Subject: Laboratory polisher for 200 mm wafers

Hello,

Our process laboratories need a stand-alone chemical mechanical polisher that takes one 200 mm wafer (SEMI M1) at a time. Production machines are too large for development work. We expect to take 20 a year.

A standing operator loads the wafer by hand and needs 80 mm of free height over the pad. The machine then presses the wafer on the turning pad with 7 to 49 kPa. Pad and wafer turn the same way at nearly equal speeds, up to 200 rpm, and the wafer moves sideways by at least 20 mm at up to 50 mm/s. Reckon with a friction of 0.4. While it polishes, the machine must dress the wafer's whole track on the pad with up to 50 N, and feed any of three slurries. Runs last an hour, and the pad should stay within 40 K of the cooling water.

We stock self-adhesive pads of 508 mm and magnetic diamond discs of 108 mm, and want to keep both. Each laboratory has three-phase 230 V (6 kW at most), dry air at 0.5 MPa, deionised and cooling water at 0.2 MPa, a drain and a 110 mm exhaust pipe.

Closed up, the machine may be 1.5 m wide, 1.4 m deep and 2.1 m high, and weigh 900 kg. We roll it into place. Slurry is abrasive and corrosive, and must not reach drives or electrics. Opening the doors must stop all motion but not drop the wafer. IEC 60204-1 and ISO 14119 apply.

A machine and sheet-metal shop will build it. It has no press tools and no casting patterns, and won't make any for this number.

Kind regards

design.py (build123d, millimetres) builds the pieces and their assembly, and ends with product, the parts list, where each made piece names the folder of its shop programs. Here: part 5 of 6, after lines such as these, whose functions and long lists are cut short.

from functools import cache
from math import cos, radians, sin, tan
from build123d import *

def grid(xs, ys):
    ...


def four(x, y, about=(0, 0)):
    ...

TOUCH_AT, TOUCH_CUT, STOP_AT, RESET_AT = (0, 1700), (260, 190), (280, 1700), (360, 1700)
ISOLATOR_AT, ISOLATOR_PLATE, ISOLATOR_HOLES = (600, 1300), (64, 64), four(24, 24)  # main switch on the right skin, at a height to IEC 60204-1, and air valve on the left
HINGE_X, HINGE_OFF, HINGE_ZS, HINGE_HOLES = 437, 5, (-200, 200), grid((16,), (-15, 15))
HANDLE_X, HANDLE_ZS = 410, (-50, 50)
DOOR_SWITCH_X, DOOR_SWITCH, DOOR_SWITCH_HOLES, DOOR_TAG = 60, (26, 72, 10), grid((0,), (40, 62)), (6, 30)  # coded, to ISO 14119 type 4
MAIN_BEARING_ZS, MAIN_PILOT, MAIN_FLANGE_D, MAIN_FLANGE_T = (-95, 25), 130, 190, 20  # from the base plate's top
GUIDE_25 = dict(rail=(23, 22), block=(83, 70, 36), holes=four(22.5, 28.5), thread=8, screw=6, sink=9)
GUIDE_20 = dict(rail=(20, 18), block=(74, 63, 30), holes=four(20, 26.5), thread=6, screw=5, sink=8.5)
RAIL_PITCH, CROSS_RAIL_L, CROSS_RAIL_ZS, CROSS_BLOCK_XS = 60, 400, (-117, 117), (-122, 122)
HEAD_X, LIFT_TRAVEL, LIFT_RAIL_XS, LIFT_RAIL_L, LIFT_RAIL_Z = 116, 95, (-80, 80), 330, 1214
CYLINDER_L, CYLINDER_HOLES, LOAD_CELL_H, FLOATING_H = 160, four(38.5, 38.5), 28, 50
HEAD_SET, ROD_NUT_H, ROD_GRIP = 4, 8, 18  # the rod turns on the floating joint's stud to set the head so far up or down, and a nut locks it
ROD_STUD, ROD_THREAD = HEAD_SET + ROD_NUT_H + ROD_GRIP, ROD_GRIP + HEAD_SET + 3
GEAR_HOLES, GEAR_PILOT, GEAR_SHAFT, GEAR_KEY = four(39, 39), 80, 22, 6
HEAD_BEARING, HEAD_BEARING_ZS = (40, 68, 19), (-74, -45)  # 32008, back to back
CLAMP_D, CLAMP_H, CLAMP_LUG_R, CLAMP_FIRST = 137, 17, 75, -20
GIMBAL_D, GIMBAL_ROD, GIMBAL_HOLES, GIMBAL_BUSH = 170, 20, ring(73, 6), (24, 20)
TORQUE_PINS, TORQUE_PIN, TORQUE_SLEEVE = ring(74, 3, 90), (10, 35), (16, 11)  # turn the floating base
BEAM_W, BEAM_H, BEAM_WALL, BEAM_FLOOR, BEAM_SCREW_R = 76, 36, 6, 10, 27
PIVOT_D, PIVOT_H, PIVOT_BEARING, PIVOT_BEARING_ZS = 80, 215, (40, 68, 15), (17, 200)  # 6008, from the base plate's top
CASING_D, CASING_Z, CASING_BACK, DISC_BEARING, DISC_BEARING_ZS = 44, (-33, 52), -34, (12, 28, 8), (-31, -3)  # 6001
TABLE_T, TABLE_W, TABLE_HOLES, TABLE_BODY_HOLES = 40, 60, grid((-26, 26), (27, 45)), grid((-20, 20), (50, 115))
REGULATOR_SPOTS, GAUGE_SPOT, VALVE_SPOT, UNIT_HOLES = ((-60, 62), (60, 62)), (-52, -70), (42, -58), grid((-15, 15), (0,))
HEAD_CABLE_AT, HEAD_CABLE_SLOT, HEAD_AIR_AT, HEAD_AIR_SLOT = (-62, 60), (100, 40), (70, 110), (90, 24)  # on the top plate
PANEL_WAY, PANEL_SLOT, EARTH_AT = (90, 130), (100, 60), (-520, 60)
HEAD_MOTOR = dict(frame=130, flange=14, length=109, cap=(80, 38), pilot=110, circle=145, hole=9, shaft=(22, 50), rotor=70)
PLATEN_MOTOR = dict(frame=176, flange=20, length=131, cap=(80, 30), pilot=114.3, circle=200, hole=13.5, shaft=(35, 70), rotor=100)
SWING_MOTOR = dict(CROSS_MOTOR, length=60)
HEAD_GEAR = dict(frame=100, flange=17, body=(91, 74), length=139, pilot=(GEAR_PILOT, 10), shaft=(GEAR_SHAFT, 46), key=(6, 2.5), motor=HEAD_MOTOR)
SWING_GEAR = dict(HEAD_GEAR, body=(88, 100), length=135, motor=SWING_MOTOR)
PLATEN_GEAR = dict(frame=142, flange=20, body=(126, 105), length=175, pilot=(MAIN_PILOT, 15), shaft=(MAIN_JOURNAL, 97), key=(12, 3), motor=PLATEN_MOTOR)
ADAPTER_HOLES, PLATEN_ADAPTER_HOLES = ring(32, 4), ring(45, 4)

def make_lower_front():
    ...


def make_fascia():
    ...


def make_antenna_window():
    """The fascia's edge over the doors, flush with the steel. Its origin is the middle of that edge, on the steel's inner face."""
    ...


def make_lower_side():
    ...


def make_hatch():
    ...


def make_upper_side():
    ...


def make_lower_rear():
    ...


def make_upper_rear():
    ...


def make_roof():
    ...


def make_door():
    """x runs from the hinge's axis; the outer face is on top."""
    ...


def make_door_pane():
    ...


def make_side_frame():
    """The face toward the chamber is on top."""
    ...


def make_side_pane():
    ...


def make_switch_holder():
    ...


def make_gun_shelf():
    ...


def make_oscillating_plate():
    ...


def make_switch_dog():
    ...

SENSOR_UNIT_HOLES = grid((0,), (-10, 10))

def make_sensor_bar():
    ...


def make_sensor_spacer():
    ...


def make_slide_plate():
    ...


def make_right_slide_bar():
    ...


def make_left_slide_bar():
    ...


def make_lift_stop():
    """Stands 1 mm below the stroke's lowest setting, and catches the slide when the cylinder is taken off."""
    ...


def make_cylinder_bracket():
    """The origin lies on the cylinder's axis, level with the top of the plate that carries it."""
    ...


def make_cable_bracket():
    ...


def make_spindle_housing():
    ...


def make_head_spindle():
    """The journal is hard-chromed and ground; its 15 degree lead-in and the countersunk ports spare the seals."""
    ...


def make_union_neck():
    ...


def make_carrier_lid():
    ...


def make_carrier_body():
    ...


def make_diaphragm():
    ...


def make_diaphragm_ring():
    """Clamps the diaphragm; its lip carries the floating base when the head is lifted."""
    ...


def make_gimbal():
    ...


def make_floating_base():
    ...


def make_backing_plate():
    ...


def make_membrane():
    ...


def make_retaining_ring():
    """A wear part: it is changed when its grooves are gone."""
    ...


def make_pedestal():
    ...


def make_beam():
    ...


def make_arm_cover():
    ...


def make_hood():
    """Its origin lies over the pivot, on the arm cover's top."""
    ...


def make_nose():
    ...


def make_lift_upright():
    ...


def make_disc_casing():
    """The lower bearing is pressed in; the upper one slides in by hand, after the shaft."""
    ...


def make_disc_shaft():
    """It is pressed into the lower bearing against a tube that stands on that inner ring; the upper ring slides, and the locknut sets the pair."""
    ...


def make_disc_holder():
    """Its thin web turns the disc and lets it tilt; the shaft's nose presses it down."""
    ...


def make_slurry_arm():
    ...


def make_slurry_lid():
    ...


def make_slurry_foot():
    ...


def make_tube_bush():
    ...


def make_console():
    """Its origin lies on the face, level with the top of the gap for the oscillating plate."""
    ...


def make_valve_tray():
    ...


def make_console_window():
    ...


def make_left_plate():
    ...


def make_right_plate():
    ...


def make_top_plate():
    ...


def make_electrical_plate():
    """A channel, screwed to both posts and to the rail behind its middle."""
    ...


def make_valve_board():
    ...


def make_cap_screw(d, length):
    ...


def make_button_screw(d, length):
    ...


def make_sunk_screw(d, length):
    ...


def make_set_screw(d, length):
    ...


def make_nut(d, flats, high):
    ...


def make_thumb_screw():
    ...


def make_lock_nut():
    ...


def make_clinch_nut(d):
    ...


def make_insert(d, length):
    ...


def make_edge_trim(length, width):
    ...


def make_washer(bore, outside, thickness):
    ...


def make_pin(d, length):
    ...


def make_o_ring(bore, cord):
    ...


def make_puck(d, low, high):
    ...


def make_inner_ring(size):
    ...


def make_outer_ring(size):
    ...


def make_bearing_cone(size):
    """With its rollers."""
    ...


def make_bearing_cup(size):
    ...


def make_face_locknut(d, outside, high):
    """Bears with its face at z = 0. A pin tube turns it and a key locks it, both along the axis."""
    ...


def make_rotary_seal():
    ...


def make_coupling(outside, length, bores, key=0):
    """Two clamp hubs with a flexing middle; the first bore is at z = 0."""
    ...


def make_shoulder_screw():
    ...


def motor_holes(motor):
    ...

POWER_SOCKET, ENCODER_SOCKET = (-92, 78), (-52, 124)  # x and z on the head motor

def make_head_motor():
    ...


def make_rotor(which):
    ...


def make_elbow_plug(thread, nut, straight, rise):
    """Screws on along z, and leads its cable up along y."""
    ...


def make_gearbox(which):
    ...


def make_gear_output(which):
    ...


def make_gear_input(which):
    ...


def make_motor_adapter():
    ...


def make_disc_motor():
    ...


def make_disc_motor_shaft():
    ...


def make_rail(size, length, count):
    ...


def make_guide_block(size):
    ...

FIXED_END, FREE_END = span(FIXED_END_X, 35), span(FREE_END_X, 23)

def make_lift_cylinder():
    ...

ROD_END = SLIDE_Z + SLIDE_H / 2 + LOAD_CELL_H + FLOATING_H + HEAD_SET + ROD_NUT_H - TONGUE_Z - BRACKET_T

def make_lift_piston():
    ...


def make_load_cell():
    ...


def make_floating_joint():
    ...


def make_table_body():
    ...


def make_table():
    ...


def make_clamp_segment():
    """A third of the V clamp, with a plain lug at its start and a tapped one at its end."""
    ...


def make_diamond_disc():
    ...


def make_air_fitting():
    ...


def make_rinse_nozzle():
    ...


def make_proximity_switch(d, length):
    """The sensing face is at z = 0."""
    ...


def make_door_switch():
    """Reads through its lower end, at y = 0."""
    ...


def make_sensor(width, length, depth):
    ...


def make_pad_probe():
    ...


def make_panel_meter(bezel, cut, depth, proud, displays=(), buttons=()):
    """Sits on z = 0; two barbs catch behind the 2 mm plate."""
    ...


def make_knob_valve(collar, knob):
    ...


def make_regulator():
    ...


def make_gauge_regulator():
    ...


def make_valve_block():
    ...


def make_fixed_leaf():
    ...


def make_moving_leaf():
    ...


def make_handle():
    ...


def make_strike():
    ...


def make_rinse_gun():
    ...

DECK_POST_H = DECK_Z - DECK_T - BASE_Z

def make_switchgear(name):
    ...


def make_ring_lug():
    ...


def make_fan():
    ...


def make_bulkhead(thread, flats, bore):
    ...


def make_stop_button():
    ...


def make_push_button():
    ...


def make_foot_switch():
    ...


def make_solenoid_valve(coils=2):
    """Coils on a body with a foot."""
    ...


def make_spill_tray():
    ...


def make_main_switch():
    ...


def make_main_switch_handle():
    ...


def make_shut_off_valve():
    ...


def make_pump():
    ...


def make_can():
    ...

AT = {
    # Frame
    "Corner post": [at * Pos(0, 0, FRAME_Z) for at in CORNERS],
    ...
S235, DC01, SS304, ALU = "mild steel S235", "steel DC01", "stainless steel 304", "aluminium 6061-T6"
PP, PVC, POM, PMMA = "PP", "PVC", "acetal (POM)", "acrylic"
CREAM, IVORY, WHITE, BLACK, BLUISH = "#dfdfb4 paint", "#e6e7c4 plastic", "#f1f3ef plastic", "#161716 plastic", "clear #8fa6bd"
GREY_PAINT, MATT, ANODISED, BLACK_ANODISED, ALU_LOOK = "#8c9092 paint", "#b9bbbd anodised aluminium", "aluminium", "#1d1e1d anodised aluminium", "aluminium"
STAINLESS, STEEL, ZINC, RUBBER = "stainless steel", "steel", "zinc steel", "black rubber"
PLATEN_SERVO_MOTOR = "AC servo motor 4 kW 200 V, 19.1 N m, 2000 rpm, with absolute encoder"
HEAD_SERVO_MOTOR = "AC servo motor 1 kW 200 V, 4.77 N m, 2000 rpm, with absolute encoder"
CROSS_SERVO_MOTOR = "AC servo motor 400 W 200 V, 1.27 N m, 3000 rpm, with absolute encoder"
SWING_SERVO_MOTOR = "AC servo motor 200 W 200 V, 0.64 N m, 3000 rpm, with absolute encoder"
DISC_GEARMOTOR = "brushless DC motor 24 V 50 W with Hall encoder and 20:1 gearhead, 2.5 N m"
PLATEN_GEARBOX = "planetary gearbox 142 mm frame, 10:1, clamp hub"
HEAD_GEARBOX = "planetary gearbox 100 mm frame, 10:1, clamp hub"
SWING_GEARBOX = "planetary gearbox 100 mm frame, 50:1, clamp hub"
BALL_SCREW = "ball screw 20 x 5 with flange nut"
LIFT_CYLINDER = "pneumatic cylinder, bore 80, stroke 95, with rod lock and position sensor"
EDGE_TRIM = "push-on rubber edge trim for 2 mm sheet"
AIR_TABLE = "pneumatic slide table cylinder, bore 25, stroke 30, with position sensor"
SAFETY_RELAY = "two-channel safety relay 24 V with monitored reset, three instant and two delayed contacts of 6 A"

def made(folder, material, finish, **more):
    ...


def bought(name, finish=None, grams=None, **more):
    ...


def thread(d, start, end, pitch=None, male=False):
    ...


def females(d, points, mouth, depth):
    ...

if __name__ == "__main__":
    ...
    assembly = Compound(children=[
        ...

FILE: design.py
        *[at * make_rotor("oscillation") for at in AT["Oscillation rotor"]],  # Oscillation rotor
        *[at * make_cap_screw(5, 20) for at in AT["Oscillation motor screw"]],  # Oscillation motor screw
        *[at * make_rail(25, CROSS_RAIL_L, 7) for at in AT["Cross guide rail"]],  # Cross guide rail
        *[at * make_cap_screw(6, 25) for at in AT["Cross rail screw"]],  # Cross rail screw
        *[at * make_pin(5, 16) for at in AT["Cross rail pin"]],  # Cross rail pin
        *[at * make_guide_block(25) for at in AT["Cross guide block"]],  # Cross guide block
        *[at * make_oscillating_plate() for at in AT["Oscillating plate"]],  # Oscillating plate
        *[at * make_cap_screw(8, 25) for at in AT["Plate screw"]],  # Plate screw
        *[at * make_switch_dog() for at in AT["Switch dog"]],  # Switch dog
        *[at * make_cap_screw(5, 20) for at in AT["Dog screw"]],  # Dog screw
        *[at * make_sensor_spacer() for at in AT["Sensor spacer"]],  # Sensor spacer
        *[at * make_sensor_bar() for at in AT["Sensor bar"]],  # Sensor bar
        *[at * make_cap_screw(4, 45) for at in AT["Sensor bar screw"]],  # Sensor bar screw
        *[at * make_sensor(22, 48, 25) for at in AT["Infrared thermometer"]],  # Infrared thermometer
        *[at * make_cap_screw(3, 25) for at in AT["Thermometer screw"]],  # Thermometer screw
        *[at * make_sensor(18, 32, 12) for at in AT["Slip sensor"]],  # Slip sensor
        *[at * make_pad_probe() for at in AT["Pad probe"]],  # Pad probe
        *[at * make_cap_screw(3, 12) for at in AT["Sensor screw"]],  # Sensor screw
        *[at * make_rail(20, LIFT_RAIL_L, 5) for at in AT["Lift guide rail"]],  # Lift guide rail
        *[at * make_cap_screw(5, 20) for at in AT["Lift rail screw"]],  # Lift rail screw
        *[at * make_pin(6, 16) for at in AT["Lift rail pin"]],  # Lift rail pin
        *[at * make_lift_stop() for at in AT["Lift stop"]],  # Lift stop
        *[at * make_cap_screw(5, 30) for at in AT["Lift stop screw"]],  # Lift stop screw
        *[at * make_guide_block(20) for at in AT["Lift guide block"]],  # Lift guide block

        *[at * make_slide_plate() for at in AT["Slide plate"]],  # Slide plate
        *[at * make_cap_screw(6, 25) for at in AT["Slide screw"]],  # Slide screw
        *[at * make_right_slide_bar() for at in AT["Right slide bar"]],  # Right slide bar
        *[at * make_left_slide_bar() for at in AT["Left slide bar"]],  # Left slide bar
        *[at * make_cap_screw(6, 35) for at in AT["Bar screw"]],  # Bar screw
        *[at * make_load_cell() for at in AT["Load cell"]],  # Load cell
        *[at * make_floating_joint() for at in AT["Floating joint"]],  # Floating joint
        *[at * make_nut(16, 24, ROD_NUT_H) for at in AT["Rod nut"]],  # Rod nut
        *[at * make_cylinder_bracket() for at in AT["Cylinder bracket"]],  # Cylinder bracket
        *[at * make_cap_screw(8, 35) for at in AT["Bracket screw"]],  # Bracket screw
        *[at * make_cable_bracket() for at in AT["Cable bracket"]],  # Cable bracket
        *[at * make_cap_screw(4, 16) for at in AT["Cable bracket screw"]],  # Cable bracket screw
        *[at * make_lift_cylinder() for at in AT["Lift cylinder"]],  # Lift cylinder
        *[at * make_lift_piston() for at in AT["Lift piston"]],  # Lift piston
        *[at * make_cap_screw(10, 170) for at in AT["Cylinder screw"]],  # Cylinder screw
        *[at * make_spindle_housing() for at in AT["Spindle housing"]],  # Spindle housing
        *[at * make_pin(6, 40) for at in AT["Housing pin"]],  # Housing pin
        *[at * make_washer(8.4, 16, 1.6) for at in AT["Housing washer"]],  # Housing washer
        *[at * make_cap_screw(8, 55) for at in AT["Housing screw"]],  # Housing screw
        *[at * make_bearing_cup(HEAD_BEARING) for at in AT["Head outer ring"]],  # Head outer ring
        *[at * make_bearing_cone(HEAD_BEARING) for at in AT["Head inner ring"]],  # Head inner ring
        *[at * make_union_neck() for at in AT["Union neck"]],  # Union neck
        *[at * make_rotary_seal() for at in AT["Union seal"]],  # Union seal
        *[at * make_o_ring(50, 2.5) for at in AT["Union O-ring"]],  # Union O-ring
        *[at * make_button_screw(4, 16) for at in AT["Neck screw"]],  # Neck screw
        *[at * make_air_fitting() for at in AT["Air fitting"]],  # Air fitting
        *[at * make_head_spindle() for at in AT["Head spindle"]],  # Head spindle
        *[at * make_face_locknut(40, 58, 9) for at in AT["Head locknut"]],  # Head locknut
        *[at * make_gearbox("head") for at in AT["Head gearbox"]],  # Head gearbox
        *[at * make_gear_output("head") for at in AT["Head gear output"]],  # Head gear output
        *[at * make_gear_input("head") for at in AT["Head gear input"]],  # Head gear input
        *[at * make_cap_screw(6, 20) for at in AT["Head gearbox screw"]],  # Head gearbox screw
        *[at * make_motor_adapter() for at in AT["Motor adapter"]],  # Motor adapter
        *[at * make_cap_screw(5, 16) for at in AT["Adapter screw"]],  # Adapter screw
        *[at * make_head_motor() for at in AT["Head motor"]],  # Head motor
        *[at * make_rotor("head") for at in AT["Head rotor"]],  # Head rotor
        *[at * make_cap_screw(8, 30) for at in AT["Head motor screw"]],  # Head motor screw
        *[at * make_elbow_plug(28, 34, 43, 33) for at in AT["Power plug"]],  # Power plug
        *[at * make_elbow_plug(16, 22, 46, 26) for at in AT["Encoder plug"]],  # Encoder plug
        *[at * make_carrier_lid() for at in AT["Carrier lid"]],  # Carrier lid
        *[at * make_o_ring(6, 1.5) for at in AT["Port seal"]],  # Port seal
        *[at * make_pin(8, 16) for at in AT["Drive pin"]],  # Drive pin
        *[at * make_o_ring(192, 2) for at in AT["Lid seal"]],  # Lid seal
        *[at * make_washer(GIMBAL_ROD, *GIMBAL_BUSH) for at in AT["Gimbal bush"]],  # Gimbal bush
        *[at * make_washer(TORQUE_PIN[0] + 0.1, *TORQUE_SLEEVE) for at in AT["Torque sleeve"]],  # Torque sleeve
        *[at * make_carrier_body() for at in AT["Carrier body"]],  # Carrier body
        *[at * make_cap_screw(4, 20) for at in AT["Lid screw"]],  # Lid screw
        *[at * make_diaphragm() for at in AT["Diaphragm"]],  # Diaphragm
        *[at * make_diaphragm_ring() for at in AT["Diaphragm ring"]],  # Diaphragm ring
        *[at * make_cap_screw(4, 25) for at in AT["Body screw"]],  # Body screw
        *[at * make_gimbal() for at in AT["Gimbal"]],  # Gimbal
        *[at * make_o_ring(16, 2) for at in AT["Gimbal seal"]],  # Gimbal seal
        *[at * make_button_screw(4, 12) for at in AT["Gimbal screw"]],  # Gimbal screw
        *[at * make_floating_base() for at in AT["Floating base"]],  # Floating base
        *[at * make_pin(*TORQUE_PIN) for at in AT["Torque pin"]],  # Torque pin
        *[at * make_backing_plate() for at in AT["Backing plate"]],  # Backing plate
        *[at * make_cap_screw(4, 14) for at in AT["Backing screw"]],  # Backing screw
        *[at * make_membrane() for at in AT["Membrane"]],  # Membrane
        *[at * make_retaining_ring() for at in AT["Retaining ring"]],  # Retaining ring
        *[at * make_cap_screw(4, 14) for at in AT["Retainer screw"]],  # Retainer screw
        *[at * make_clamp_segment() for at in AT["Clamp segment"]],  # Clamp segment
        *[at * make_cap_screw(5, 20) for at in AT["Clamp screw"]],  # Clamp screw
        *[at * make_pedestal() for at in AT["Pedestal"]],  # Pedestal
        *[at * make_beam() for at in AT["Beam"]],  # Beam
        *[at * make_cap_screw(5, 20) for at in AT["Beam screw"]],  # Beam screw
        *[at * make_nose() for at in AT["Nose"]],  # Nose
        *[at * make_button_screw(4, 20) for at in AT["Nose screw"]],  # Nose screw
        *[at * make_set_screw(6, 6) for at in AT["Nose set screw"]],  # Nose set screw
        *[at * make_rinse_nozzle() for at in AT["Rinse nozzle"]],  # Rinse nozzle
        *[at * make_lift_upright() for at in AT["Lift upright"]],  # Lift upright
        *[at * make_cap_screw(5, 20) for at in AT["Upright screw"]],  # Upright screw
        *[at * make_table_body() for at in AT["Disc cylinder"]],  # Disc cylinder
        *[at * make_table() for at in AT["Disc table"]],  # Disc table
        *[at * make_cap_screw(5, 20) for at in AT["Table screw"]],  # Table screw
        *[at * make_disc_casing() for at in AT["Disc casing"]],  # Disc casing
        *[at * make_cap_screw(4, 16) for at in AT["Casing screw"]],  # Casing screw
        *[at * make_outer_ring(DISC_BEARING) for at in AT["Disc outer ring"]],  # Disc outer ring
        *[at * make_inner_ring(DISC_BEARING) for at in AT["Disc inner ring"]],  # Disc inner ring
        *[at * make_disc_shaft() for at in AT["Disc shaft"]],  # Disc shaft
        *[at * make_face_locknut(12, 22, 7) for at in AT["Disc nut"]],  # Disc nut
        *[at * make_coupling(20, 30, (8, 8)) for at in AT["Disc coupling"]],  # Disc coupling
        *[at * make_disc_motor() for at in AT["Disc motor"]],  # Disc motor
        *[at * make_disc_motor_shaft() for at in AT["Disc motor shaft"]],  # Disc motor shaft
        *[at * make_cap_screw(3, 12) for at in AT["Disc motor screw"]],  # Disc motor screw
        *[at * make_disc_holder() for at in AT["Disc holder"]],  # Disc holder
        *[at * make_sunk_screw(3, 10) for at in AT["Holder screw"]],  # Holder screw
        *[at * make_puck(10, 0, 3) for at in AT["Disc magnet"]],  # Disc magnet
        *[at * make_diamond_disc() for at in AT["Diamond disc"]],  # Diamond disc
        *[at * make_arm_cover() for at in AT["Arm cover"]],  # Arm cover
        *[at * make_sunk_screw(3, 10) for at in AT["Cover screw"]],  # Cover screw
        *[at * make_insert(3, 4) for at in AT["Hood insert"]],  # Hood insert
        *[at * make_hood() for at in AT["Hood"]],  # Hood
        *[at * make_sunk_screw(3, 10) for at in AT["Hood screw"]],  # Hood screw
        *[at * make_slurry_foot() for at in AT["Slurry foot"]],  # Slurry foot
        *[at * make_cap_screw(5, 16) for at in AT["Slurry foot screw"]],  # Slurry foot screw
        *[at * make_lock_nut() for at in AT["Slurry nut"]],  # Slurry nut
        *[at * make_slurry_arm() for at in AT["Slurry arm"]],  # Slurry arm
        *[at * make_puck(6, 0, 3) for at in AT["Arm magnet"]],  # Arm magnet
        *[at * make_proximity_switch(8, 28) for at in AT["Arm switch"]],  # Arm switch
        *[at * make_washer(13, 24, 2.5) for at in AT["Pivot washer"]],  # Pivot washer
        *[at * make_washer(12.5, 18, 1.5) for at in AT["Wave washer"]],  # Wave washer
        *[at * make_shoulder_screw() for at in AT["Shoulder screw"]],  # Shoulder screw
        *[at * make_slurry_lid() for at in AT["Slurry lid"]],  # Slurry lid
        *[at * make_sunk_screw(3, 12) for at in AT["Slurry lid screw"]],  # Slurry lid screw
        *[at * make_tube_bush() for at in AT["Tube bush"]],  # Tube bush
        *[at * make_pump() for at in AT["Slurry pump"]],  # Slurry pump
        *[at * make_can() for at in AT["Slurry can"]],  # Slurry can
        *[at * make_spill_tray() for at in AT["Spill tray"]],  # Spill tray
        *[at * make_puck(26, 0, 14) for at in AT["Leak sensor"]],  # Leak sensor
        *[at * make_solenoid_valve() for at in AT["Water valve"]],  # Water valve
        *[at * make_solenoid_valve(1) for at in AT["Cooling valve"]],  # Cooling valve
        *[at * make_solenoid_valve() for at in AT["Dump valve"]],  # Dump valve
        *[at * make_button_screw(4, 10) for at in AT["Valve screw"]],  # Valve screw
        *[at * make_console() for at in AT["Console"]],  # Console
        *[at * make_button_screw(5, 10) for at in AT["Console screw"]],  # Console screw
        *[at * make_clinch_nut(4) for at in AT["Console clinch nut"]],  # Console clinch nut
        *[at * make_valve_tray() for at in AT["Valve tray"]],  # Valve tray
        *[at * make_regulator() for at in AT["Cylinder regulator"]],  # Cylinder regulator
        *[at * make_regulator() for at in AT["Carrier regulator"]],  # Carrier regulator
        *[at * make_gauge_regulator() for at in AT["Gauge regulator"]],  # Gauge regulator
        *[at * make_valve_block() for at in AT["Valve block"]],  # Valve block
        *[at * make_button_screw(4, 8) for at in AT["Tray screw"]],  # Tray screw
        *[at * make_console_window() for at in AT["Console window"]],  # Console window
        *[at * make_button_screw(4, 8) for at in AT["Window screw"]],  # Window screw
        *[at * make_left_plate() for at in AT["Left plate"]],  # Left plate
        *[at * make_right_plate() for at in AT["Right plate"]],  # Right plate
        *[at * make_top_plate() for at in AT["Top plate"]],  # Top plate
        *[at * make_button_screw(4, 8) for at in AT["Instrument screw"]],  # Instrument screw
        *[at * make_edge_trim(*HEAD_CABLE_SLOT) for at in AT["Cable slot trim"]],  # Cable slot trim
        *[at * make_edge_trim(*HEAD_AIR_SLOT) for at in AT["Air slot trim"]],  # Air slot trim
        *[at * make_panel_meter((37, 37), (31, 31), 30, 7, (((24, 13), (0, 5)),), ((-8, -9), (0, -9), (8, -9))) for at in AT["Pressure display"]],  # Pressure display
        *[at * make_panel_meter((96, 96), (92, 92), 90, 9, (((62, 21), (4, 21)), ((62, 21), (4, -5))), ((-27, -26), (-9, -26), (9, -26), (27, -26))) for at in AT["Load indicator"]],  # Load indicator
        *[at * make_panel_meter((48, 24), (45, 22), 55, 6, (((30, 16), (-5, 0)),), ((17, -6), (17, 0), (17, 6))) for at in AT["Temperature display"]],  # Temperature display
        *[at * make_knob_valve(26, 32) for at in AT["Balance valve"]],  # Balance valve
        *[at * make_knob_valve(48, 36) for at in AT["Vacuum valve"]],  # Vacuum valve
        *[at * make_nut(16, 24, 8) for at in AT["Panel nut"]],  # Panel nut
        *[at * make_electrical_plate() for at in AT["Electrical plate"]],  # Electrical plate
        *[at * make_button_screw(4, 8) for at in AT["Panel rail screw"]],  # Panel rail screw
        *[at * make_switchgear("Platen amplifier") for at in AT["Platen amplifier"]],  # Platen amplifier
        *[at * make_switchgear("Head amplifier") for at in AT["Head amplifier"]],  # Head amplifier
        *[at * make_switchgear("Oscillation amplifier") for at in AT["Oscillation amplifier"]],  # Oscillation amplifier
        *[at * make_switchgear("Swing amplifier") for at in AT["Swing amplifier"]],  # Swing amplifier
        *[at * make_switchgear("Disc driver") for at in AT["Disc driver"]],  # Disc driver
        *[at * make_switchgear("Controller") for at in AT["Controller"]],  # Controller
        *[at * make_switchgear("Breaker") for at in AT["Breaker"]],  # Breaker
        *[at * make_switchgear("Main contactor") for at in AT["Main contactor"]],  # Main contactor
        *[at * make_switchgear("Second contactor") for at in AT["Second contactor"]],  # Second contactor
        *[at * make_switchgear("Safety relay") for at in AT["Safety relay"]],  # Safety relay
        *[at * make_switchgear("Power supply") for at in AT["Power supply"]],  # Power supply
        *[at * make_switchgear("Guard relay") for at in AT["Guard relay"]],  # Guard relay
        *[at * make_switchgear("Fuse block") for at in AT["Fuse block"]],  # Fuse block
        *[at * make_switchgear("Platen breaker") for at in AT["Platen breaker"]],  # Platen breaker
        *[at * make_switchgear("Head breaker") for at in AT["Head breaker"]],  # Head breaker
        *[at * make_switchgear("Oscillation breaker") for at in AT["Oscillation breaker"]],  # Oscillation breaker
        *[at * make_switchgear("Swing breaker") for at in AT["Swing breaker"]],  # Swing breaker
        *[at * make_switchgear("Control breaker") for at in AT["Control breaker"]],  # Control breaker
        *[at * make_button_screw(4, 6) for at in AT["Switchgear screw"]],  # Switchgear screw
        *[at * make_clinch_nut(4) for at in AT["Switchgear clinch nut"]],  # Switchgear clinch nut
        *[at * make_edge_trim(*PANEL_SLOT) for at in AT["Panel slot trim"]],  # Panel slot trim
        *[at * make_ring_lug() for at in AT["Earth lug"]],  # Earth lug
        *[at * make_clinch_nut(5) for at in AT["Earth clinch nut"]],  # Earth clinch nut
        *[at * make_washer(5.3, 10, 0.6) for at in AT["Earth lock washer"]],  # Earth lock washer
        *[at * make_button_screw(5, 10) for at in AT["Earth screw"]],  # Earth screw
        *[at * make_nut(5, 8, 4.7) for at in AT["Earth nut"]],  # Earth nut
        *[at * make_washer(3, 4.2, 10) for at in AT["Stand-off"]],  # Stand-off
        *[at * make_valve_board() for at in AT["Valve board"]],  # Valve board
        *[at * make_button_screw(3, 6) for at in AT["Board screw"]],  # Board screw
        *[at * make_lower_front() for at in AT["Lower front"]],  # Lower front
        *[at * make_fascia() for at in AT["Fascia"]],  # Fascia
        *[at * make_antenna_window() for at in AT["Antenna window"]],  # Antenna window
        *[at * make_button_screw(4, 12) for at in AT["Antenna window screw"]],  # Antenna window screw
        *[at * make_button_screw(4, 6) for at in AT["Front screw"]],  # Front screw
        *[at * make_lower_side() for at in AT["Lower side"]],  # Lower side
        *[at * make_clinch_nut(4) for at in AT["Hatch clinch nut"]],  # Hatch clinch nut
        *[at * make_hatch() for at in AT["Hatch"]],  # Hatch
        *[at * make_thumb_screw() for at in AT["Thumb screw"]],  # Thumb screw
        *[at * make_handle() for at in AT["Hatch handle"]],  # Hatch handle
        *[at * make_button_screw(5, 10) for at in AT["Hatch handle screw"]],  # Hatch handle screw
        *[at * make_upper_side() for at in AT["Upper side"]],  # Upper side
        *[at * make_button_screw(4, 6) for at in AT["Side screw"]],  # Side screw
        *[at * make_lower_rear() for at in AT["Lower rear"]],  # Lower rear
        *[at * make_upper_rear() for at in AT["Upper rear"]],  # Upper rear
        *[at * make_button_screw(4, 6) for at in AT["Rear screw"]],  # Rear screw
        *[at * make_roof() for at in AT["Roof"]],  # Roof
        *[at * make_button_screw(4, 6) for at in AT["Roof screw"]],  # Roof screw
        *[at * make_fan() for at in AT["Fan"]],  # Fan
        *[at * make_button_screw(4, 12) for at in AT["Fan screw"]],  # Fan screw
        *[at * make_bulkhead(25, 30, 14.5) for at in AT["Mains gland"]],  # Mains gland
        *[at * make_nut(25, 32, 6) for at in AT["Gland nut"]],  # Gland nut
        *[at * make_bulkhead(16, 20, 8.5) for at in AT["Air inlet"]],  # Air inlet
        *[at * make_shut_off_valve() for at in AT["Shut-off valve"]],  # Shut-off valve
        *[at * make_button_screw(4, 6) for at in AT["Shut-off screw"]],  # Shut-off screw
        *[at * make_main_switch() for at in AT["Main switch"]],  # Main switch
        *[at * make_main_switch_handle() for at in AT["Main switch handle"]],  # Main switch handle
        *[at * make_button_screw(4, 12) for at in AT["Main switch screw"]],  # Main switch screw
        *[at * make_panel_meter((280, 210), TOUCH_CUT, 45, 6, (((246, 184), (0, 0)),)) for at in AT["Touch panel"]],  # Touch panel
        *[at * make_stop_button() for at in AT["Stop button"]],  # Stop button
        *[at * make_push_button() for at in AT["Reset button"]],  # Reset button
        *[at * make_foot_switch() for at in AT["Foot switch"]],  # Foot switch
        *[at * make_nut(22, 28, 6) for at in AT["Button nut"]],  # Button nut
        *[at * make_side_frame() for at in AT["Side frame"]],  # Side frame
        *[at * make_side_pane() for at in AT["Side pane"]],  # Side pane
        *[at * make_button_screw(5, 12) for at in AT["Side frame screw"]],  # Side frame screw
        *[at * make_switch_holder() for at in AT["Switch holder"]],  # Switch holder
        *[at * make_cap_screw(4, 30) for at in AT["Switch holder screw"]],  # Switch holder screw
        *[at * make_proximity_switch(12, 48) for at in AT["Window switch"]],  # Window switch
        *[at * make_nut(12, 18, 6) for at in AT["Window switch nut"]],  # Window switch nut
        *[at * make_puck(16, 0, 15) for at in AT["Window magnet"]],  # Window magnet
        *[at * make_door_switch() for at in AT["Door switch"]],  # Door switch
        *[at * make_button_screw(4, 8) for at in AT["Security screw"]],  # Security screw
        *[at * make_gun_shelf() for at in AT["Gun shelf"]],  # Gun shelf
        *[at * make_button_screw(4, 12) for at in AT["Shelf screw"]],  # Shelf screw
        *[at * make_rinse_gun() for at in AT["Rinse gun"]],  # Rinse gun
        *[at * make_door() for at in AT["Door"]],  # Door
        *[at * make_door_pane() for at in AT["Door pane"]],  # Door pane
        *[at * make_insert(4, 8) for at in AT["Door insert"]],  # Door insert
        *[at * make_puck(DOOR_TAG[0], 0, DOOR_TAG[1]) for at in AT["Door transponder"]],  # Door transponder
        *[at * make_fixed_leaf() for at in AT["Fixed leaf"]],  # Fixed leaf
        *[at * make_moving_leaf() for at in AT["Moving leaf"]],  # Moving leaf
        *[at * make_button_screw(4, 6) for at in AT["Jamb screw"]],  # Jamb screw
        *[at * make_button_screw(4, 10) for at in AT["Leaf screw"]],  # Leaf screw
        *[at * make_handle() for at in AT["Handle"]],  # Handle
        *[at * make_button_screw(5, 20) for at in AT["Handle screw"]],  # Handle screw
        *[at * make_strike() for at in AT["Strike"]],  # Strike
    ])

    pieces = {
        "Corner post": made("corner_post", S235, CREAM),
        "Middle post": made("middle_post", S235, CREAM),
        "Cross rail": made("cross_rail", S235, CREAM),
        "Deck rail": made("deck_rail", S235, CREAM),
        "Panel rail": made("panel_rail", S235, CREAM),
        "Bearer": made("bearer", S235, CREAM),
        "Long side rail": made("long_side_rail", S235, CREAM),
        "Short side rail": made("short_side_rail", S235, CREAM),
        "Floor rail": made("floor_rail", S235, CREAM),
        "Foot plate": made("foot_plate", S235, CREAM),
        "Post plug": bought("ribbed end plug for tube 80 x 40 x 4", BLACK, 20, material="LDPE"),
        "Levelling foot": bought("levelling foot M16 x 100, base 70", STAINLESS, 420, threads=[thread(16, (0, 0, 125), (0, 0, 22), male=True)]),
        "Foot nut": bought("ISO4032 M16", STAINLESS),
        "Caster": bought("swivel caster 64 mm, 400 kg", BLACK, 520),
        "Caster screw": bought("ISO4762 M6x12", STAINLESS),
        "Floor pan": made("floor_pan", DC01, CREAM),
        "Floor screw": bought("ISO7380 M4x6", STAINLESS),
        "Floor clinch nut": bought("CLINCH M4"),
        "Well cover": made("well_cover", DC01, CREAM),
        "Well screw": bought("ISO7380 M4x6", STAINLESS),
        "Floor grommet": bought("rubber grommet for a 50 mm hole", RUBBER, 8, material="rubber EPDM"),
        "Base plate": made("base_plate", S235, GREY_PAINT),
        "Base screw": bought("ISO4762 M6x30", STAINLESS),
        "Cable kerb": made("cable_kerb", ALU, ANODISED),
        "Lantern": made("lantern", ALU, ANODISED),
        "Lantern plug": bought("ribbed round plug for a 24 mm bore; its ribs are 25 across, and bend as it goes in", BLACK, 3, material="LDPE"),
        "Platen gearbox": bought(PLATEN_GEARBOX, ALU_LOOK, 9600, threads=females(8, PLATEN_ADAPTER_HOLES, PLATEN_GEAR["body"][1], -14)),
        "Platen gear output": bought(PLATEN_GEARBOX, STEEL, 3200),
        "Platen gear input": bought(PLATEN_GEARBOX, STEEL, 800),
        "Platen gearbox screw": bought("ISO4762 M10x40", STAINLESS),
        "Platen adapter": bought("adapter kit for a 176 mm servo flange", ALU_LOOK, 2300, threads=females(12, motor_holes(PLATEN_MOTOR), PLATEN_GEAR["length"], -20)),
        "Platen adapter screw": bought("ISO4762 M8x20", STAINLESS),
        "Platen motor": bought(PLATEN_SERVO_MOTOR, BLACK, 9400),
        "Platen rotor": bought(PLATEN_SERVO_MOTOR, STEEL, 4000),
        "Platen motor screw": bought("ISO4762 M12x35", STAINLESS),
        "Platen coupling": bought("jaw coupling 95 mm with clamp hubs, keyed bores 40, 325 N m", ALU_LOOK, 1900),
        "Platen housing": made("platen_housing", ALU, ANODISED),
        "Platen housing screw": bought("ISO4762 M10x60", STAINLESS),
        "Platen bearing cup": bought("taper roller bearing 32012, 60 x 95 x 23", STEEL, 250),
        "Platen bearing cone": bought("taper roller bearing 32012, 60 x 95 x 23", STEEL, 340),
        "Platen seal": bought("radial shaft lip seal 75 x 100 x 10, FKM", RUBBER, 45, material="rubber FKM"),
        "Grease shield": bought("sheet steel grease shield ring for a 32012 bearing", ZINC, 16),
        "Grease nipple": bought("grease nipple DIN 71412 A, M6", STAINLESS, 3, threads=[thread(6, (0, 0, 0), (0, 0, -5), male=True)]),
        "Platen spindle": made("platen_spindle", SS304, STAINLESS, threads=[thread(60, (0, 0, MAIN_BEARING_ZS[0] - 17), (0, 0, MAIN_BEARING_ZS[0] + 2), 2, True)]),
        "Platen locknut": bought("self-locking bearing locknut KMK12, M60 x 2", STEEL, 170, threads=[thread(60, (0, 0, 0), (0, 0, 11), 2)]),
        "Platen key": bought("parallel key DIN 6885 A 12 x 8 x 40", STEEL, 28),
        "Platen base": made("platen_base", ALU, CREAM),
        "Platen screw": bought("ISO4762 M8x30", STAINLESS),
        "Platen pin": bought("ISO2338 8x24", STAINLESS),
        "Platen top": made("platen_top", ALU, ANODISED),
        "Platen rim": made("platen_rim", POM, BLACK),
        "Rim screw": bought("ISO4762 M4x20", STAINLESS),
        "Polishing pad": bought("self-adhesive polyurethane polishing pad 508 mm on felt", "#e9ead9 plastic", 330),
        "Pivot housing": made("pivot_housing", ALU, ANODISED),
        "Pivot outer ring": bought("sealed ball bearing 6008-2RS, 40 x 68 x 15", STEEL, 110),
        "Pivot inner ring": bought("sealed ball bearing 6008-2RS, 40 x 68 x 15", STEEL, 80),
        "Pivot shaft": made("pivot_shaft", SS304, STAINLESS, threads=[thread(40, (0, 0, -4), (0, 0, PIVOT_BEARING_ZS[0] + 1.5), 1.5, True)]),
        "Pivot locknut": bought("precision locknut M40 x 1.5 with face holes and axial locking screws", STEEL, 85, threads=[thread(40, (0, 0, 0), (0, 0, 9), 1.5)]),
        "Swing stop pin": bought("hardened dowel pin ISO 8734, 16 x 120", STEEL, 188),
        "Swing stop": made("swing_stop", S235, ZINC),
        "Swing stop screw": bought("ISO4762 M8x35", STAINLESS),
        "Swing stop bolt": bought("ISO4017 M10x50", ZINC),
        "Swing stop nut": bought("ISO4032 M10", ZINC),
        "Beam pin": bought("ISO2338 6x20", STAINLESS),
        "Pivot seal": bought("ORING 77x2"),
        "Swing gearbox": bought(SWING_GEARBOX, ALU_LOOK, 3300, threads=females(5, motor_holes(SWING_MOTOR), SWING_GEAR["length"], -20) + females(6, GEAR_HOLES, 0, SWING_GEAR["flange"])),
        "Swing gear output": bought(SWING_GEARBOX, STEEL, 1100),
        "Swing gear input": bought(SWING_GEARBOX, STEEL, 150),
        "Pivot screw": bought("ISO4762 M6x50", STAINLESS),
        "Swing motor": bought(SWING_SERVO_MOTOR, BLACK, 700),
        "Swing rotor": bought(SWING_SERVO_MOTOR, STEEL, 250),
        "Swing motor screw": bought("ISO4762 M5x20", STAINLESS),
        "Deck post": bought("hexagon spacer M6 x 130, male and female", STAINLESS, 170, threads=[thread(6, (0, 0, 0), (0, 0, -12), male=True), thread(6, (0, 0, DECK_POST_H), (0, 0, DECK_POST_H - 16))]),
        "Deck": made("deck", PP, IVORY),
        "Front edge": made("front_edge", PP, IVORY),
        "Rear edge": made("rear_edge", PP, IVORY),
        "Side edge": made("side_edge", PP, IVORY),
        "Trough wall": made("trough_wall", PP, IVORY),
        "Trough floor": made("trough_floor", PP, IVORY),
        "Trough collar": made("trough_collar", PP, IVORY),
        "Drain spigot": made("drain_spigot", PP, IVORY),
        "Overflow pipe": made("overflow_pipe", PP, IVORY),
        "Cooling jet": bought("bulkhead water jet nozzle M16 with sealing ring, 4 l/min at 0.2 MPa, push-in for 8 mm tube", STAINLESS, 65, threads=[thread(16, (0, 0, 0), (0, 0, -22), 1, True)]),
        "Drain cuff": bought("end of the 32 mm drain hose with its stainless worm clip", "#8f9388 rubber", 40, material="rubber EPDM"),
        "Hose grommet": bought("rubber grommet for a 15 mm hole and a 7 mm hose", IVORY, 2, material="rubber EPDM"),
        "Deck washer": bought("ISO7089 M6", STAINLESS),
        "Deck screw": bought("ISO7380 M6x25", STAINLESS),
        "Deck seal": bought("neutral silicone sealant", IVORY, 35, material="silicone"),
        "Front ring flange": made("front_ring_flange", PMMA, BLUISH),
        "Rear ring flange": made("rear_ring_flange", PMMA, BLUISH),
        "Front ring wall": made("front_ring_wall", PMMA, BLUISH),
        "Rear ring wall": made("rear_ring_wall", PMMA, BLUISH),
        "Ring lap": made("ring_lap", PMMA, BLUISH),
        "Ring screw": bought("ISO4762 M4x12", STAINLESS),
        "Fixture strip": made("fixture_strip", ALU, "#8d918c anodised aluminium"),
        "Strip screw": bought("ISO4762 M5x16", STAINLESS),
        "Basin": made("basin", PP, WHITE),
        "Basin seal": bought("O-ring 175 x 2, EPDM", RUBBER, 2, material="rubber EPDM"),
        "Basin inlet": bought("bulkhead push-in union M16 with sealing ring, for 8 mm tube", STAINLESS, 30, threads=[thread(16, (0, 0, 0), (0, 0, -14), 1, True)]),
        "Basin screw": bought("ISO4762 M4x30", STAINLESS),
        "Catch plate": made("catch_plate", PP, IVORY),
        "Catch": bought("magnetic door catch 46 mm", WHITE, 14),
        "Catch screw": bought("ISO7380 M3x12", STAINLESS),
        "Back wall": made("back_wall", DC01, CREAM),
        "Wall clinch nut": bought("CLINCH M5"),
        "Inlet clinch nut": bought("CLINCH M4"),
        "Wall grommet": bought("rubber grommet for a 50 mm hole", RUBBER, 8, material="rubber EPDM"),
        "Wall screw": bought("ISO7380 M4x6", STAINLESS),
        "Vent cover": made("vent_cover", DC01, CREAM),
        "Vent screw": bought("ISO7380 M4x25", STAINLESS),
        "Vent spacer": bought("spacer sleeve 4.3 x 8 x 12", STAINLESS, 3),
        "Exhaust flange": made("exhaust_flange", PP, IVORY),
        "Exhaust duct": made("exhaust_duct", PP, IVORY),
        "Inlet flange": bought("flanged cable bushing 14 mm", "#a3a388 plastic", 20),
        "Inlet screw": bought("ISO7380 M4x8", STAINLESS),
        "Bridge cheek": made("bridge_cheek", S235, GREY_PAINT),
        "Bridge web": made("bridge_web", S235, GREY_PAINT),
        "Bridge screw": bought("ISO4762 M10x40", STAINLESS),
        "Web screw": bought("ISO4762 M6x35", STAINLESS),
        "Foot pin": bought("ISO2338 8x40", STEEL),
        "Face pin": bought("ISO2338 8x40", STEEL),
        "Splash sheet": made("splash_sheet", SS304, STAINLESS),
        "Splash screw": bought("ISO7380 M5x10", STAINLESS),
        "Face plate": made("face_plate", ALU, ANODISED),
        "Face screw": bought("ISO4762 M10x35", STAINLESS),
        "Ball screw": bought(BALL_SCREW, STEEL, 600, threads=[thread(17, (0, 0, -112), (0, 0, FIXED_END[0] + 1), 1, True)]),
        "Ball nut": bought(BALL_SCREW, STEEL, 380),
        "Nut block": made("nut_block", ALU, ANODISED),
        "Ball nut screw": bought("ISO4762 M6x20", STAINLESS),
        "Fixed support": bought("ball screw support unit BK17, paired angular contact bearings", BLACK, 900),
        "Fixed support ring": bought("ball screw support unit BK17, paired angular contact bearings", STEEL, 80),
        "Free support": bought("ball screw support unit BF17, ball bearing", BLACK, 600),
        "Free support ring": bought("ball screw support unit BF17, ball bearing", STEEL, 50),
        "Support locknut": bought("self-locking bearing locknut M17 x 1", STEEL, 35, threads=[thread(17, (0, 0, 0), (0, 0, 11), 1)]),
        "Support screw": bought("ISO4762 M8x45", STAINLESS),
        "Buffer": bought("FOOT 12x6"),
        "Limit switch": bought("inductive proximity switch M8 x 1, 24 V, range 2.5 mm", STAINLESS, 25, threads=[thread(8, (0, 0, 0), (0, 0, 58), 1, True)]),
        "Limit nut": bought("ISO4035 M8x1", STAINLESS),
        "Oscillation coupling": bought("disc coupling 34 mm with clamp hubs, bores 14 and 12, 6 N m", ALU_LOOK, 70),
        "Oscillation motor": bought(CROSS_SERVO_MOTOR, BLACK, 1000),
        "Oscillation rotor": bought(CROSS_SERVO_MOTOR, STEEL, 400),
        "Oscillation motor screw": bought("ISO4762 M5x20", STAINLESS),
        "Cross guide rail": bought("profile rail size 25 x 400", STEEL, 1320),
        "Cross rail screw": bought("ISO4762 M6x25", STAINLESS),
        "Cross rail pin": bought("ISO2338 5x16", STAINLESS),
        "Cross guide block": bought("flanged ball guide block size 25", STEEL, 590, threads=females(8, GUIDE_25["holes"], 36, -14)),
        "Oscillating plate": made("oscillating_plate", ALU, MATT),
        "Plate screw": bought("ISO4762 M8x25", STAINLESS),
        "Switch dog": made("switch_dog", S235, ZINC),
        "Dog screw": bought("ISO4762 M5x20", STAINLESS),
        "Sensor spacer": made("sensor_spacer", ALU, ANODISED),
        "Sensor bar": made("sensor_bar", SS304, STAINLESS),
        "Sensor bar screw": bought("ISO4762 M4x45", STAINLESS),
        "Infrared thermometer": bought("infrared thermometer head, 24 V", BLACK, 70),
        "Thermometer screw": bought("ISO4762 M3x25", STAINLESS),
        "Slip sensor": bought("reflective photoelectric sensor, 24 V", BLACK, 20),
        "Pad probe": bought("optical wafer slip probe, 24 V", WHITE, 25, threads=females(3, SENSOR_UNIT_HOLES, 0, -10)),
        "Sensor screw": bought("ISO4762 M3x12", STAINLESS),
        "Lift guide rail": bought("profile rail size 20 x 330, black chrome", "blackened steel", 760),
        "Lift rail screw": bought("ISO4762 M5x20", STAINLESS),
        "Lift rail pin": bought("ISO2338 6x16", STAINLESS),
        "Lift stop": made("lift_stop", ALU, MATT),
        "Lift stop screw": bought("ISO4762 M5x30", STAINLESS),
        "Lift guide block": bought("flanged ball guide block size 20", STEEL, 350, threads=females(6, GUIDE_20["holes"], 30, -14)),
        "Slide plate": made("slide_plate", ALU, MATT),
        "Slide screw": bought("ISO4762 M6x25", STAINLESS),
        "Right slide bar": made("right_slide_bar", SS304, STAINLESS),
        "Left slide bar": made("left_slide_bar", SS304, STAINLESS),
        "Bar screw": bought("ISO4762 M6x35", STAINLESS),
        "Load cell": bought("in-line load cell 5 kN, studs M12", STAINLESS, 180, threads=[thread(12, (0, 0, 0), (0, 0, -16), male=True), thread(12, (0, 0, LOAD_CELL_H), (0, 0, LOAD_CELL_H + 12), male=True)]),
        "Floating joint": bought("floating rod joint M12 to M16 x 1.5", ZINC, 280, threads=[thread(12, (0, 0, 0), (0, 0, 15)), thread(16, (0, 0, FLOATING_H), (0, 0, FLOATING_H + ROD_STUD), 1.5, True)]),
        "Rod nut": bought("ISO4035 M16x1.5", STAINLESS),
        "Cylinder bracket": made("cylinder_bracket", ALU, MATT),
        "Bracket screw": bought("ISO4762 M8x35", STAINLESS),
        "Cable bracket": made("cable_bracket", SS304, STAINLESS),
        "Cable bracket screw": bought("ISO4762 M4x16", STAINLESS),
        "Lift cylinder": bought(LIFT_CYLINDER, ALU_LOOK, 2900),
        "Lift piston": bought(LIFT_CYLINDER, STEEL, 900, threads=[thread(16, (0, 0, ROD_END), (0, 0, ROD_END + ROD_THREAD), 1.5)]),
        "Cylinder screw": bought("ISO4762 M10x170", STAINLESS),
        "Spindle housing": made("spindle_housing", ALU, BLACK_ANODISED),
        "Housing pin": bought("ISO2338 6x40", STEEL),
        "Housing washer": bought("ISO7089 M8", STAINLESS),
        "Housing screw": bought("ISO4762 M8x55", STAINLESS),
        "Head outer ring": bought("taper roller bearing 32008, 40 x 68 x 19", STEEL, 110),
        "Head inner ring": bought("taper roller bearing 32008, 40 x 68 x 19", STEEL, 170),
        "Union neck": made("union_neck", POM, WHITE),
        "Union seal": bought("PTFE slide ring 48 x 50.7 x 3 of a double-acting rotary seal, for dry air and vacuum", "#3a3630 plastic", 1.4, material="PTFE", flexible=True),  # bent to a kidney to go in
        "Union O-ring": bought("ORING 50x2.5"),  # stands still, and presses the slide ring on
        "Neck screw": bought("ISO7380 M4x16", STAINLESS),
        "Air fitting": bought("push-in fitting M5 for 4 mm tube", STAINLESS, 5, threads=[thread(5, (0, 0, 0), (0, 0, -5), male=True)]),
        "Head spindle": made("head_spindle", SS304, STAINLESS, threads=[thread(40, (0, 0, -14), (0, 0, HEAD_BEARING_ZS[1] + HEAD_BEARING[2] - 1.5), 1.5, True)]),
        "Head locknut": bought("precision locknut M40 x 1.5 with face holes and axial locking screws", STEEL, 85, threads=[thread(40, (0, 0, 0), (0, 0, 9), 1.5)]),
        "Head gearbox": bought(HEAD_GEARBOX, ALU_LOOK, 2300, threads=females(5, ADAPTER_HOLES, HEAD_GEAR["body"][1], -11)),
        "Head gear output": bought(HEAD_GEARBOX, STEEL, 900),
        "Head gear input": bought(HEAD_GEARBOX, STEEL, 400),
        "Head gearbox screw": bought("ISO4762 M6x20", STAINLESS),
        "Motor adapter": bought("adapter kit for a 130 mm servo flange", BLACK_ANODISED, 1200, threads=females(8, motor_holes(HEAD_MOTOR), HEAD_GEAR["length"], -20)),
        "Adapter screw": bought("ISO4762 M5x16", STAINLESS),
        "Head motor": bought(HEAD_SERVO_MOTOR, BLACK, 4600, threads=[thread(d, (x, 0, z), (x - reach, 0, z), 1, True) for d, reach, (x, z) in ((28, 10, POWER_SOCKET), (16, 8, ENCODER_SOCKET))]),
        "Head rotor": bought(HEAD_SERVO_MOTOR, STEEL, 1900),
        "Head motor screw": bought("ISO4762 M8x30", STAINLESS),
        "Power plug": bought("keyed angled motor plug MS3108, size 18, 23 A", "#7c8162 paint", 130, threads=[thread(28, (0, 0, 0), (0, 0, 12), 1)]),
        "Encoder plug": bought("keyed angled encoder plug, 10 pins", ZINC, 50, threads=[thread(16, (0, 0, 0), (0, 0, 8), 1)]),
        "Carrier lid": made("carrier_lid", SS304, STAINLESS),
        "Port seal": bought("ORING 6x1.5"),
        "Drive pin": bought("ISO2338 8x16", STAINLESS),
        "Lid seal": bought("ORING 192x2"),
        "Gimbal bush": bought("solid bronze bush ISO 4379, 20 x 24 x 20", "bronze", 24, material="phosphor bronze"),
        "Torque sleeve": bought("polyurethane cushion sleeve 10.1 x 16 x 11, 95 Shore A", "#c8a23c plastic", 1.6, material="TPU"),
        "Carrier body": made("carrier_body", SS304, STAINLESS),
        "Lid screw": bought("ISO4762 M4x20", STAINLESS),
        "Diaphragm": made("diaphragm", "rubber EPDM", RUBBER),
        "Diaphragm ring": made("diaphragm_ring", SS304, STAINLESS),
        "Body screw": bought("ISO4762 M4x25", STAINLESS),
        "Gimbal": made("gimbal", SS304, STAINLESS),
        "Gimbal seal": bought("ORING 16x2"),

        "Gimbal screw": bought("ISO7380 M4x12", STAINLESS),
        "Floating base": made("floating_base", ALU, ANODISED),
        "Torque pin": bought("ISO2338 10x35", STAINLESS),
        "Backing plate": made("backing_plate", POM, WHITE),
        "Backing screw": bought("ISO4762 M4x14", STAINLESS),
        "Membrane": made("membrane", "silicone", "#d9dcd6 rubber"),
        "Retaining ring": made("retaining_ring", POM, "#c9c3a2 plastic"),
        "Retainer screw": bought("ISO4762 M4x14", STAINLESS),
        "Clamp segment": bought("three-segment V clamp for a 119 mm ferrule", STAINLESS, 190, threads=[thread(5, (Rot(0, 0, 120) * Pos(CLAMP_LUG_R, -1, 0)).position, (Rot(0, 0, 120) * Pos(CLAMP_LUG_R, -11, 0)).position)]),
        "Clamp screw": bought("ISO4762 M5x20", STAINLESS),
        "Pedestal": made("pedestal", POM, WHITE),
        "Beam": made("beam", ALU, ANODISED),
        "Beam screw": bought("ISO4762 M5x20", STAINLESS),
        "Nose": made("nose", POM, WHITE),
        "Nose screw": bought("ISO7380 M4x20", STAINLESS),
        "Nose set screw": bought("ISO4026 M6x6", STAINLESS),
        "Rinse nozzle": bought("jointed coolant nozzle, stud M10", "#4a4e4c plastic", 15, threads=[thread(10, (0, 0, 0), (0, 0, BEAM_FLOOR), male=True)]),
        "Lift upright": made("lift_upright", ALU, ANODISED),
        "Upright screw": bought("ISO4762 M5x20", STAINLESS),
        "Disc cylinder": bought(AIR_TABLE, ALU_LOOK, 520, threads=[thread(5, (0, y, z), (12, y, z)) for y, z in TABLE_BODY_HOLES]),
        "Disc table": bought(AIR_TABLE, STEEL, 300, threads=[thread(4, (TABLE_T, y, z), (TABLE_T - 10, y, z)) for y, z in TABLE_HOLES]),
        "Table screw": bought("ISO4762 M5x20", STAINLESS),
        "Disc casing": made("disc_casing", ALU, ANODISED),
        "Casing screw": bought("ISO4762 M4x16", STAINLESS),
        "Disc outer ring": bought("sealed stainless ball bearing 6001-2RS, 12 x 28 x 8", STAINLESS, 13),
        "Disc inner ring": bought("sealed stainless ball bearing 6001-2RS, 12 x 28 x 8", STAINLESS, 9),
        "Disc shaft": made("disc_shaft", SS304, STAINLESS, threads=[thread(12, (0, 0, 13), (0, 0, 5), 1, True)]),
        "Disc nut": bought("precision locknut M12 x 1 with face holes and axial locking screws", STAINLESS, 12, threads=[thread(12, (0, 0, 0), (0, 0, 7), 1)]),
        "Disc coupling": bought("jaw coupling 20 mm with clamp hubs, bores 8, 5 N m", ALU_LOOK, 18),
        "Disc motor": bought(DISC_GEARMOTOR, BLACK, 520),
        "Disc motor shaft": bought(DISC_GEARMOTOR, STEEL, 60),
        "Disc motor screw": bought("ISO4762 M3x12", STAINLESS),
        "Disc holder": made("disc_holder", POM, WHITE),
        "Holder screw": bought("ISO10642 M3x10", STAINLESS),
        "Disc magnet": bought("pot magnet 10 x 3 in a knurled stainless cup, 15 N", STAINLESS, 2),
        "Diamond disc": bought("diamond conditioning disc 108 mm on magnetic stainless steel, two drive pins", "#55585a steel", 350, material="stainless steel 430"),
        "Arm cover": made("arm_cover", PP, WHITE),
        "Cover screw": bought("ISO10642 M3x10", STAINLESS),
        "Hood insert": bought("INSERT M3x4"),
        "Hood": made("hood", PP, WHITE),
        "Hood screw": bought("ISO10642 M3x10", STAINLESS),
        "Slurry foot": made("slurry_foot", POM, WHITE),
        "Slurry foot screw": bought("ISO4762 M5x16", STAINLESS),
        "Slurry nut": bought("ISO7040 M10", STAINLESS),
        "Slurry arm": made("slurry_arm", PP, WHITE),
        "Arm magnet": bought("pot magnet 6 x 3 in a knurled stainless cup", STAINLESS, 0.6),
        "Arm switch": bought("magnetic position switch M8, 24 V, IP67", STAINLESS, 12, threads=[thread(8, (0, 0, 0), (0, 0, 28), male=True)]),
        "Pivot washer": bought("ISO7089 M12", STAINLESS),
        "Wave washer": bought("wave spring washer 12.5 x 18, free height 2.5, 150 N at 1.5", STAINLESS, 0.8),
        "Shoulder screw": bought("shoulder screw ISO 7379 12 x 30, M10", STAINLESS, 50, threads=[thread(10, (0, 0, -30), (0, 0, -46), male=True)]),
        "Slurry lid": made("slurry_lid", PP, WHITE),
        "Slurry lid screw": bought("ISO10642 M3x12", STAINLESS),
        "Tube bush": made("tube_bush", PP, WHITE),
        "Slurry pump": bought("peristaltic pump 24 V 20 W, 50 to 250 ml/min, on rubber feet", GREY_PAINT, 1800),
        "Slurry can": bought("HDPE can 5 l", WHITE, 300, material="HDPE"),
        "Spill tray": bought("PP spill tray 700 x 400 x 50, 12 l", WHITE, 1050, material="PP"),
        "Leak sensor": bought("optical leak sensor, 24 V", BLACK, 20),
        "Water valve": bought("two-station solenoid valve for deionised water, normally shut, with flow screws, 24 V 5 W a coil", WHITE, 380),
        "Cooling valve": bought("solenoid valve for cooling water, normally shut, 24 V 5 W", WHITE, 260),
        "Dump valve": bought("monitored two-channel safety exhaust valve with soft start, 24 V 2 W", ALU_LOOK, 560),
        "Valve screw": bought("ISO7380 M4x10", STAINLESS),
        "Console": made("console", DC01, CREAM),
        "Console screw": bought("ISO7380 M5x10", STAINLESS),
        "Console clinch nut": bought("CLINCH M4"),
        "Valve tray": made("valve_tray", DC01, CREAM),
        "Cylinder regulator": bought("electro-pneumatic regulator 24 V 3 W, 5 to 500 kPa", GREY_PAINT, 350, threads=females(4, UNIT_HOLES, 0, 10)),
        "Carrier regulator": bought("electro-pneumatic regulator 24 V 3 W, 1 to 100 kPa", GREY_PAINT, 350, threads=females(4, UNIT_HOLES, 0, 10)),
        "Gauge regulator": bought("air regulator with gauge, 0 to 0.7 MPa", "#3a3c3b plastic", 220, threads=females(4, UNIT_HOLES, 0, 4)),
        "Valve block": bought("solenoid valve block with vacuum ejector, 24 V 3 W", ALU_LOOK, 280, threads=females(4, UNIT_HOLES, 0, 10)),
        "Tray screw": bought("ISO7380 M4x8", STAINLESS),
        "Console window": made("console_window", PMMA, "clear"),
        "Window screw": bought("ISO7380 M4x8", STAINLESS),
        "Left plate": made("left_plate", DC01, CREAM),
        "Right plate": made("right_plate", DC01, CREAM),
        "Top plate": made("top_plate", DC01, CREAM),
        "Instrument screw": bought("ISO7380 M4x8", STAINLESS),
        "Cable slot trim": bought(EDGE_TRIM, RUBBER, 6, material="rubber EPDM"),
        "Air slot trim": bought(EDGE_TRIM, RUBBER, 5, material="rubber EPDM"),
        "Pressure display": bought("digital pressure switch 24 V with panel clips", BLACK, 60),
        "Load indicator": bought("two-channel load cell indicator 96 x 96, 24 V, with panel clips", BLACK, 450),
        "Temperature display": bought("thermometer amplifier 48 x 24, 24 V, with panel clips", BLACK, 80),
        "Balance valve": bought("panel air regulator with knob, neck M16", "#8f9388 plastic", 90, threads=[thread(16, (0, 0, 0), (0, 0, -14), 1, True)]),
        "Vacuum valve": bought("panel vacuum regulator with knob, neck M16", "#8f9388 plastic", 130, threads=[thread(16, (0, 0, 0), (0, 0, -14), 1, True)]),
        "Panel nut": bought("ISO4035 M16x1", STAINLESS),
        "Electrical plate": made("electrical_plate", DC01, ZINC),
        "Panel rail screw": bought("ISO7380 M4x8", STAINLESS),
        "Platen amplifier": bought("servo amplifier 4 kW, 3 x 200 V, 20 A, 60 A peak, with braking resistor, separate control supply and safe torque off", GREY_PAINT, 3600),
        "Head amplifier": bought("servo amplifier 1 kW, 3 x 200 V, 6 A, 18 A peak, with separate control supply and safe torque off", GREY_PAINT, 1500),
        "Oscillation amplifier": bought("servo amplifier 400 W, 200 V, 2.8 A, 9 A peak, with separate control supply and safe torque off", GREY_PAINT, 1000),
        "Swing amplifier": bought("servo amplifier 200 W, 200 V, 1.5 A, 5 A peak, with separate control supply and safe torque off", GREY_PAINT, 800),
        "Disc driver": bought("brushless motor driver 24 V 6 A", BLACK, 200),
        "Controller": bought("PLC 24 V with 32 inputs, 24 outputs and 8 analogue channels", BLACK, 800),
        "Breaker": bought("three-pole circuit breaker 230 V 32 A with 30 mA residual-current trip, type B", WHITE, 600),
        "Main contactor": bought("three-pole contactor 32 A with mirror contact, coil 24 V", BLACK, 450),
        "Second contactor": bought("three-pole contactor 32 A with mirror contact, coil 24 V", BLACK, 450),
        "Safety relay": bought(SAFETY_RELAY, "#d8c020 plastic", 350),
        "Power supply": bought("power supply 230 V to 24 V 10 A, 240 W, fused", ALU_LOOK, 900),
        "Guard relay": bought(SAFETY_RELAY, "#d8c020 plastic", 350),
        "Fuse block": bought("six-way fuse block 24 V with fuses of 4, 4, 4, 2, 1 and 0.5 A", BLACK, 130),
        "Platen breaker": bought("three-pole circuit breaker 230 V 25 A, curve C", WHITE, 360),
        "Head breaker": bought("three-pole circuit breaker 230 V 10 A, curve C", WHITE, 360),
        "Oscillation breaker": bought("two-pole circuit breaker 230 V 6 A, curve C", WHITE, 240),
        "Swing breaker": bought("two-pole circuit breaker 230 V 4 A, curve C", WHITE, 240),
        "Control breaker": bought("two-pole circuit breaker 230 V 6 A, curve C", WHITE, 240),
        "Switchgear screw": bought("ISO7380 M4x6", STAINLESS),
        "Switchgear clinch nut": bought("CLINCH M4"),
        "Panel slot trim": bought(EDGE_TRIM, RUBBER, 8, material="rubber EPDM"),
        "Earth lug": bought("crimp ring terminal M5 for 4 mm2", ZINC, 2),
        "Earth clinch nut": bought("CLINCH M5"),
        "Earth lock washer": bought("toothed lock washer DIN 6798 A, M5", ZINC, 0.3),
        "Earth screw": bought("ISO7380 M5x10", STAINLESS),
        "Earth nut": bought("ISO4032 M5", STAINLESS),
        "Stand-off": bought("STANDOFF M3x10"),
        "Valve board": made("valve_board", "FR4", "green plastic"),
        "Board screw": bought("ISO7380 M3x6", STAINLESS),
        "Lower front": made("lower_front", DC01, CREAM),
        "Fascia": made("fascia", DC01, CREAM),
        "Antenna window": made("antenna_window", PVC, CREAM),
        "Antenna window screw": bought("ISO7380 M4x12", STAINLESS),
        "Front screw": bought("ISO7380 M4x6", STAINLESS),
        "Lower side": made("lower_side", DC01, CREAM),
        "Hatch clinch nut": bought("CLINCH M4"),
        "Hatch": made("hatch", DC01, CREAM),
        "Thumb screw": bought("knurled thumb screw DIN 653 M4 x 6", STAINLESS, 7, threads=[thread(4, (0, 0, 0), (0, 0, -6), male=True)]),
        "Hatch handle": bought("bridge handle 100 mm, M5", BLACK, 40, threads=females(5, grid((0,), HANDLE_ZS), 0, 12)),
        "Hatch handle screw": bought("ISO7380 M5x10", STAINLESS),
        "Upper side": made("upper_side", DC01, CREAM),
        "Side screw": bought("ISO7380 M4x6", STAINLESS),
        "Lower rear": made("lower_rear", DC01, CREAM),
        "Upper rear": made("upper_rear", DC01, CREAM),
        "Rear screw": bought("ISO7380 M4x6", STAINLESS),
        "Roof": made("roof", DC01, CREAM),
        "Roof screw": bought("ISO7380 M4x6", STAINLESS),
        "Fan": bought("fan 120 mm 24 V 5 W", BLACK, 180, threads=females(4, four(52.5, 52.5), 0, 25)),
        "Fan screw": bought("ISO7380 M4x12", STAINLESS),
        "Mains gland": bought("cable gland M25 with strain relief", BLACK, 25, threads=[thread(25, (0, 0, 0), (0, 0, -14), 1.5, True)]),
        "Gland nut": bought("gland locknut M25", BLACK, 6, threads=[thread(25, (0, 0, 0), (0, 0, 6), 1.5)]),
        "Air inlet": bought("bulkhead push-in union M16 for 8 mm tube", STAINLESS, 30, threads=[thread(16, (0, 0, 0), (0, 0, -14), 1, True)]),
        "Shut-off valve": bought("lockable panel shut-off and exhaust valve for air, two outlets, with front plate", "#c0281e plastic", 160, threads=females(4, ISOLATOR_HOLES, 0, 6)),
        "Shut-off screw": bought("ISO7380 M4x6", STAINLESS),
        "Main switch": bought("three-pole load-break switch 230 V 40 A to IEC 60947-3, for panel mounting, with terminal covers", BLACK, 250, threads=females(4, ISOLATOR_HOLES, 0, -9)),
        "Main switch handle": bought("padlockable rotary handle with front plate 64 x 64", "#c0281e plastic", 70),
        "Main switch screw": bought("ISO7380 M4x12", STAINLESS),
        "Touch panel": bought("touch panel 12 inch, 24 V 20 W, with panel clips", BLACK, 2200),
        "Stop button": bought("emergency stop button 22 mm, two break contacts", "#c0281e plastic", 60, threads=[thread(22, (0, 0, 0), (0, 0, -14), 1, True)]),
        "Reset button": bought("push button 22 mm, one make contact, 24 V", "#2456a8 plastic", 40, threads=[thread(22, (0, 0, 0), (0, 0, -14), 1, True)]),
        "Foot switch": bought("foot switch 24 V, IP65, with cord", BLACK, 450),
        "Button nut": bought("button locknut M22", BLACK, 4, threads=[thread(22, (0, 0, 0), (0, 0, 6), 1)]),
        "Side frame": made("side_frame", PVC, IVORY),
        "Side pane": made("side_pane", PMMA, "clear"),
        "Side frame screw": bought("ISO7380 M5x12", STAINLESS),
        "Switch holder": made("switch_holder", POM, WHITE),
        "Switch holder screw": bought("ISO4762 M4x30", STAINLESS),
        "Window switch": bought("magnetic safety switch M12 x 1, 24 V, range 12 mm", STAINLESS, 40, threads=[thread(12, (0, 0, 0), (0, 0, 48), 1, True)]),
        "Window switch nut": bought("ISO4035 M12x1", STAINLESS),
        "Window magnet": bought("self-adhesive actuating magnet 16 x 15", WHITE, 10),
        "Door switch": bought("uniquely coded RFID safety switch, two channels, 24 V, IP67, range 12 mm", WHITE, 35, threads=females(4, DOOR_SWITCH_HOLES, 0, DOOR_SWITCH[2] - 2)),
        "Security screw": bought("tamper-proof button screw M4 x 8", STAINLESS, 1.2, threads=[thread(4, (0, 0, 0), (0, 0, -8), male=True)]),
        "Gun shelf": made("gun_shelf", SS304, STAINLESS),
        "Shelf screw": bought("ISO7380 M4x12", STAINLESS),
        "Rinse gun": bought("PTFE spray gun for deionised water or nitrogen", WHITE, 140),
        "Door": made("door", PVC, IVORY),
        "Door pane": made("door_pane", PMMA, "clear"),
        "Door insert": bought("INSERT M4x8"),
        "Door transponder": bought("uniquely coded RFID transponder 6 x 30, passive", WHITE, 2),
        "Fixed leaf": bought("butt hinge 50 x 50 with 120 degree stop", STAINLESS, 45, threads=[thread(4, (x, HINGE_OFF, z), (x, 1, z)) for x, z in HINGE_HOLES]),
        "Moving leaf": bought("butt hinge 50 x 50 with 120 degree stop", STAINLESS, 35),
        "Jamb screw": bought("ISO7380 M4x6", STAINLESS),
        "Leaf screw": bought("ISO7380 M4x10", STAINLESS),
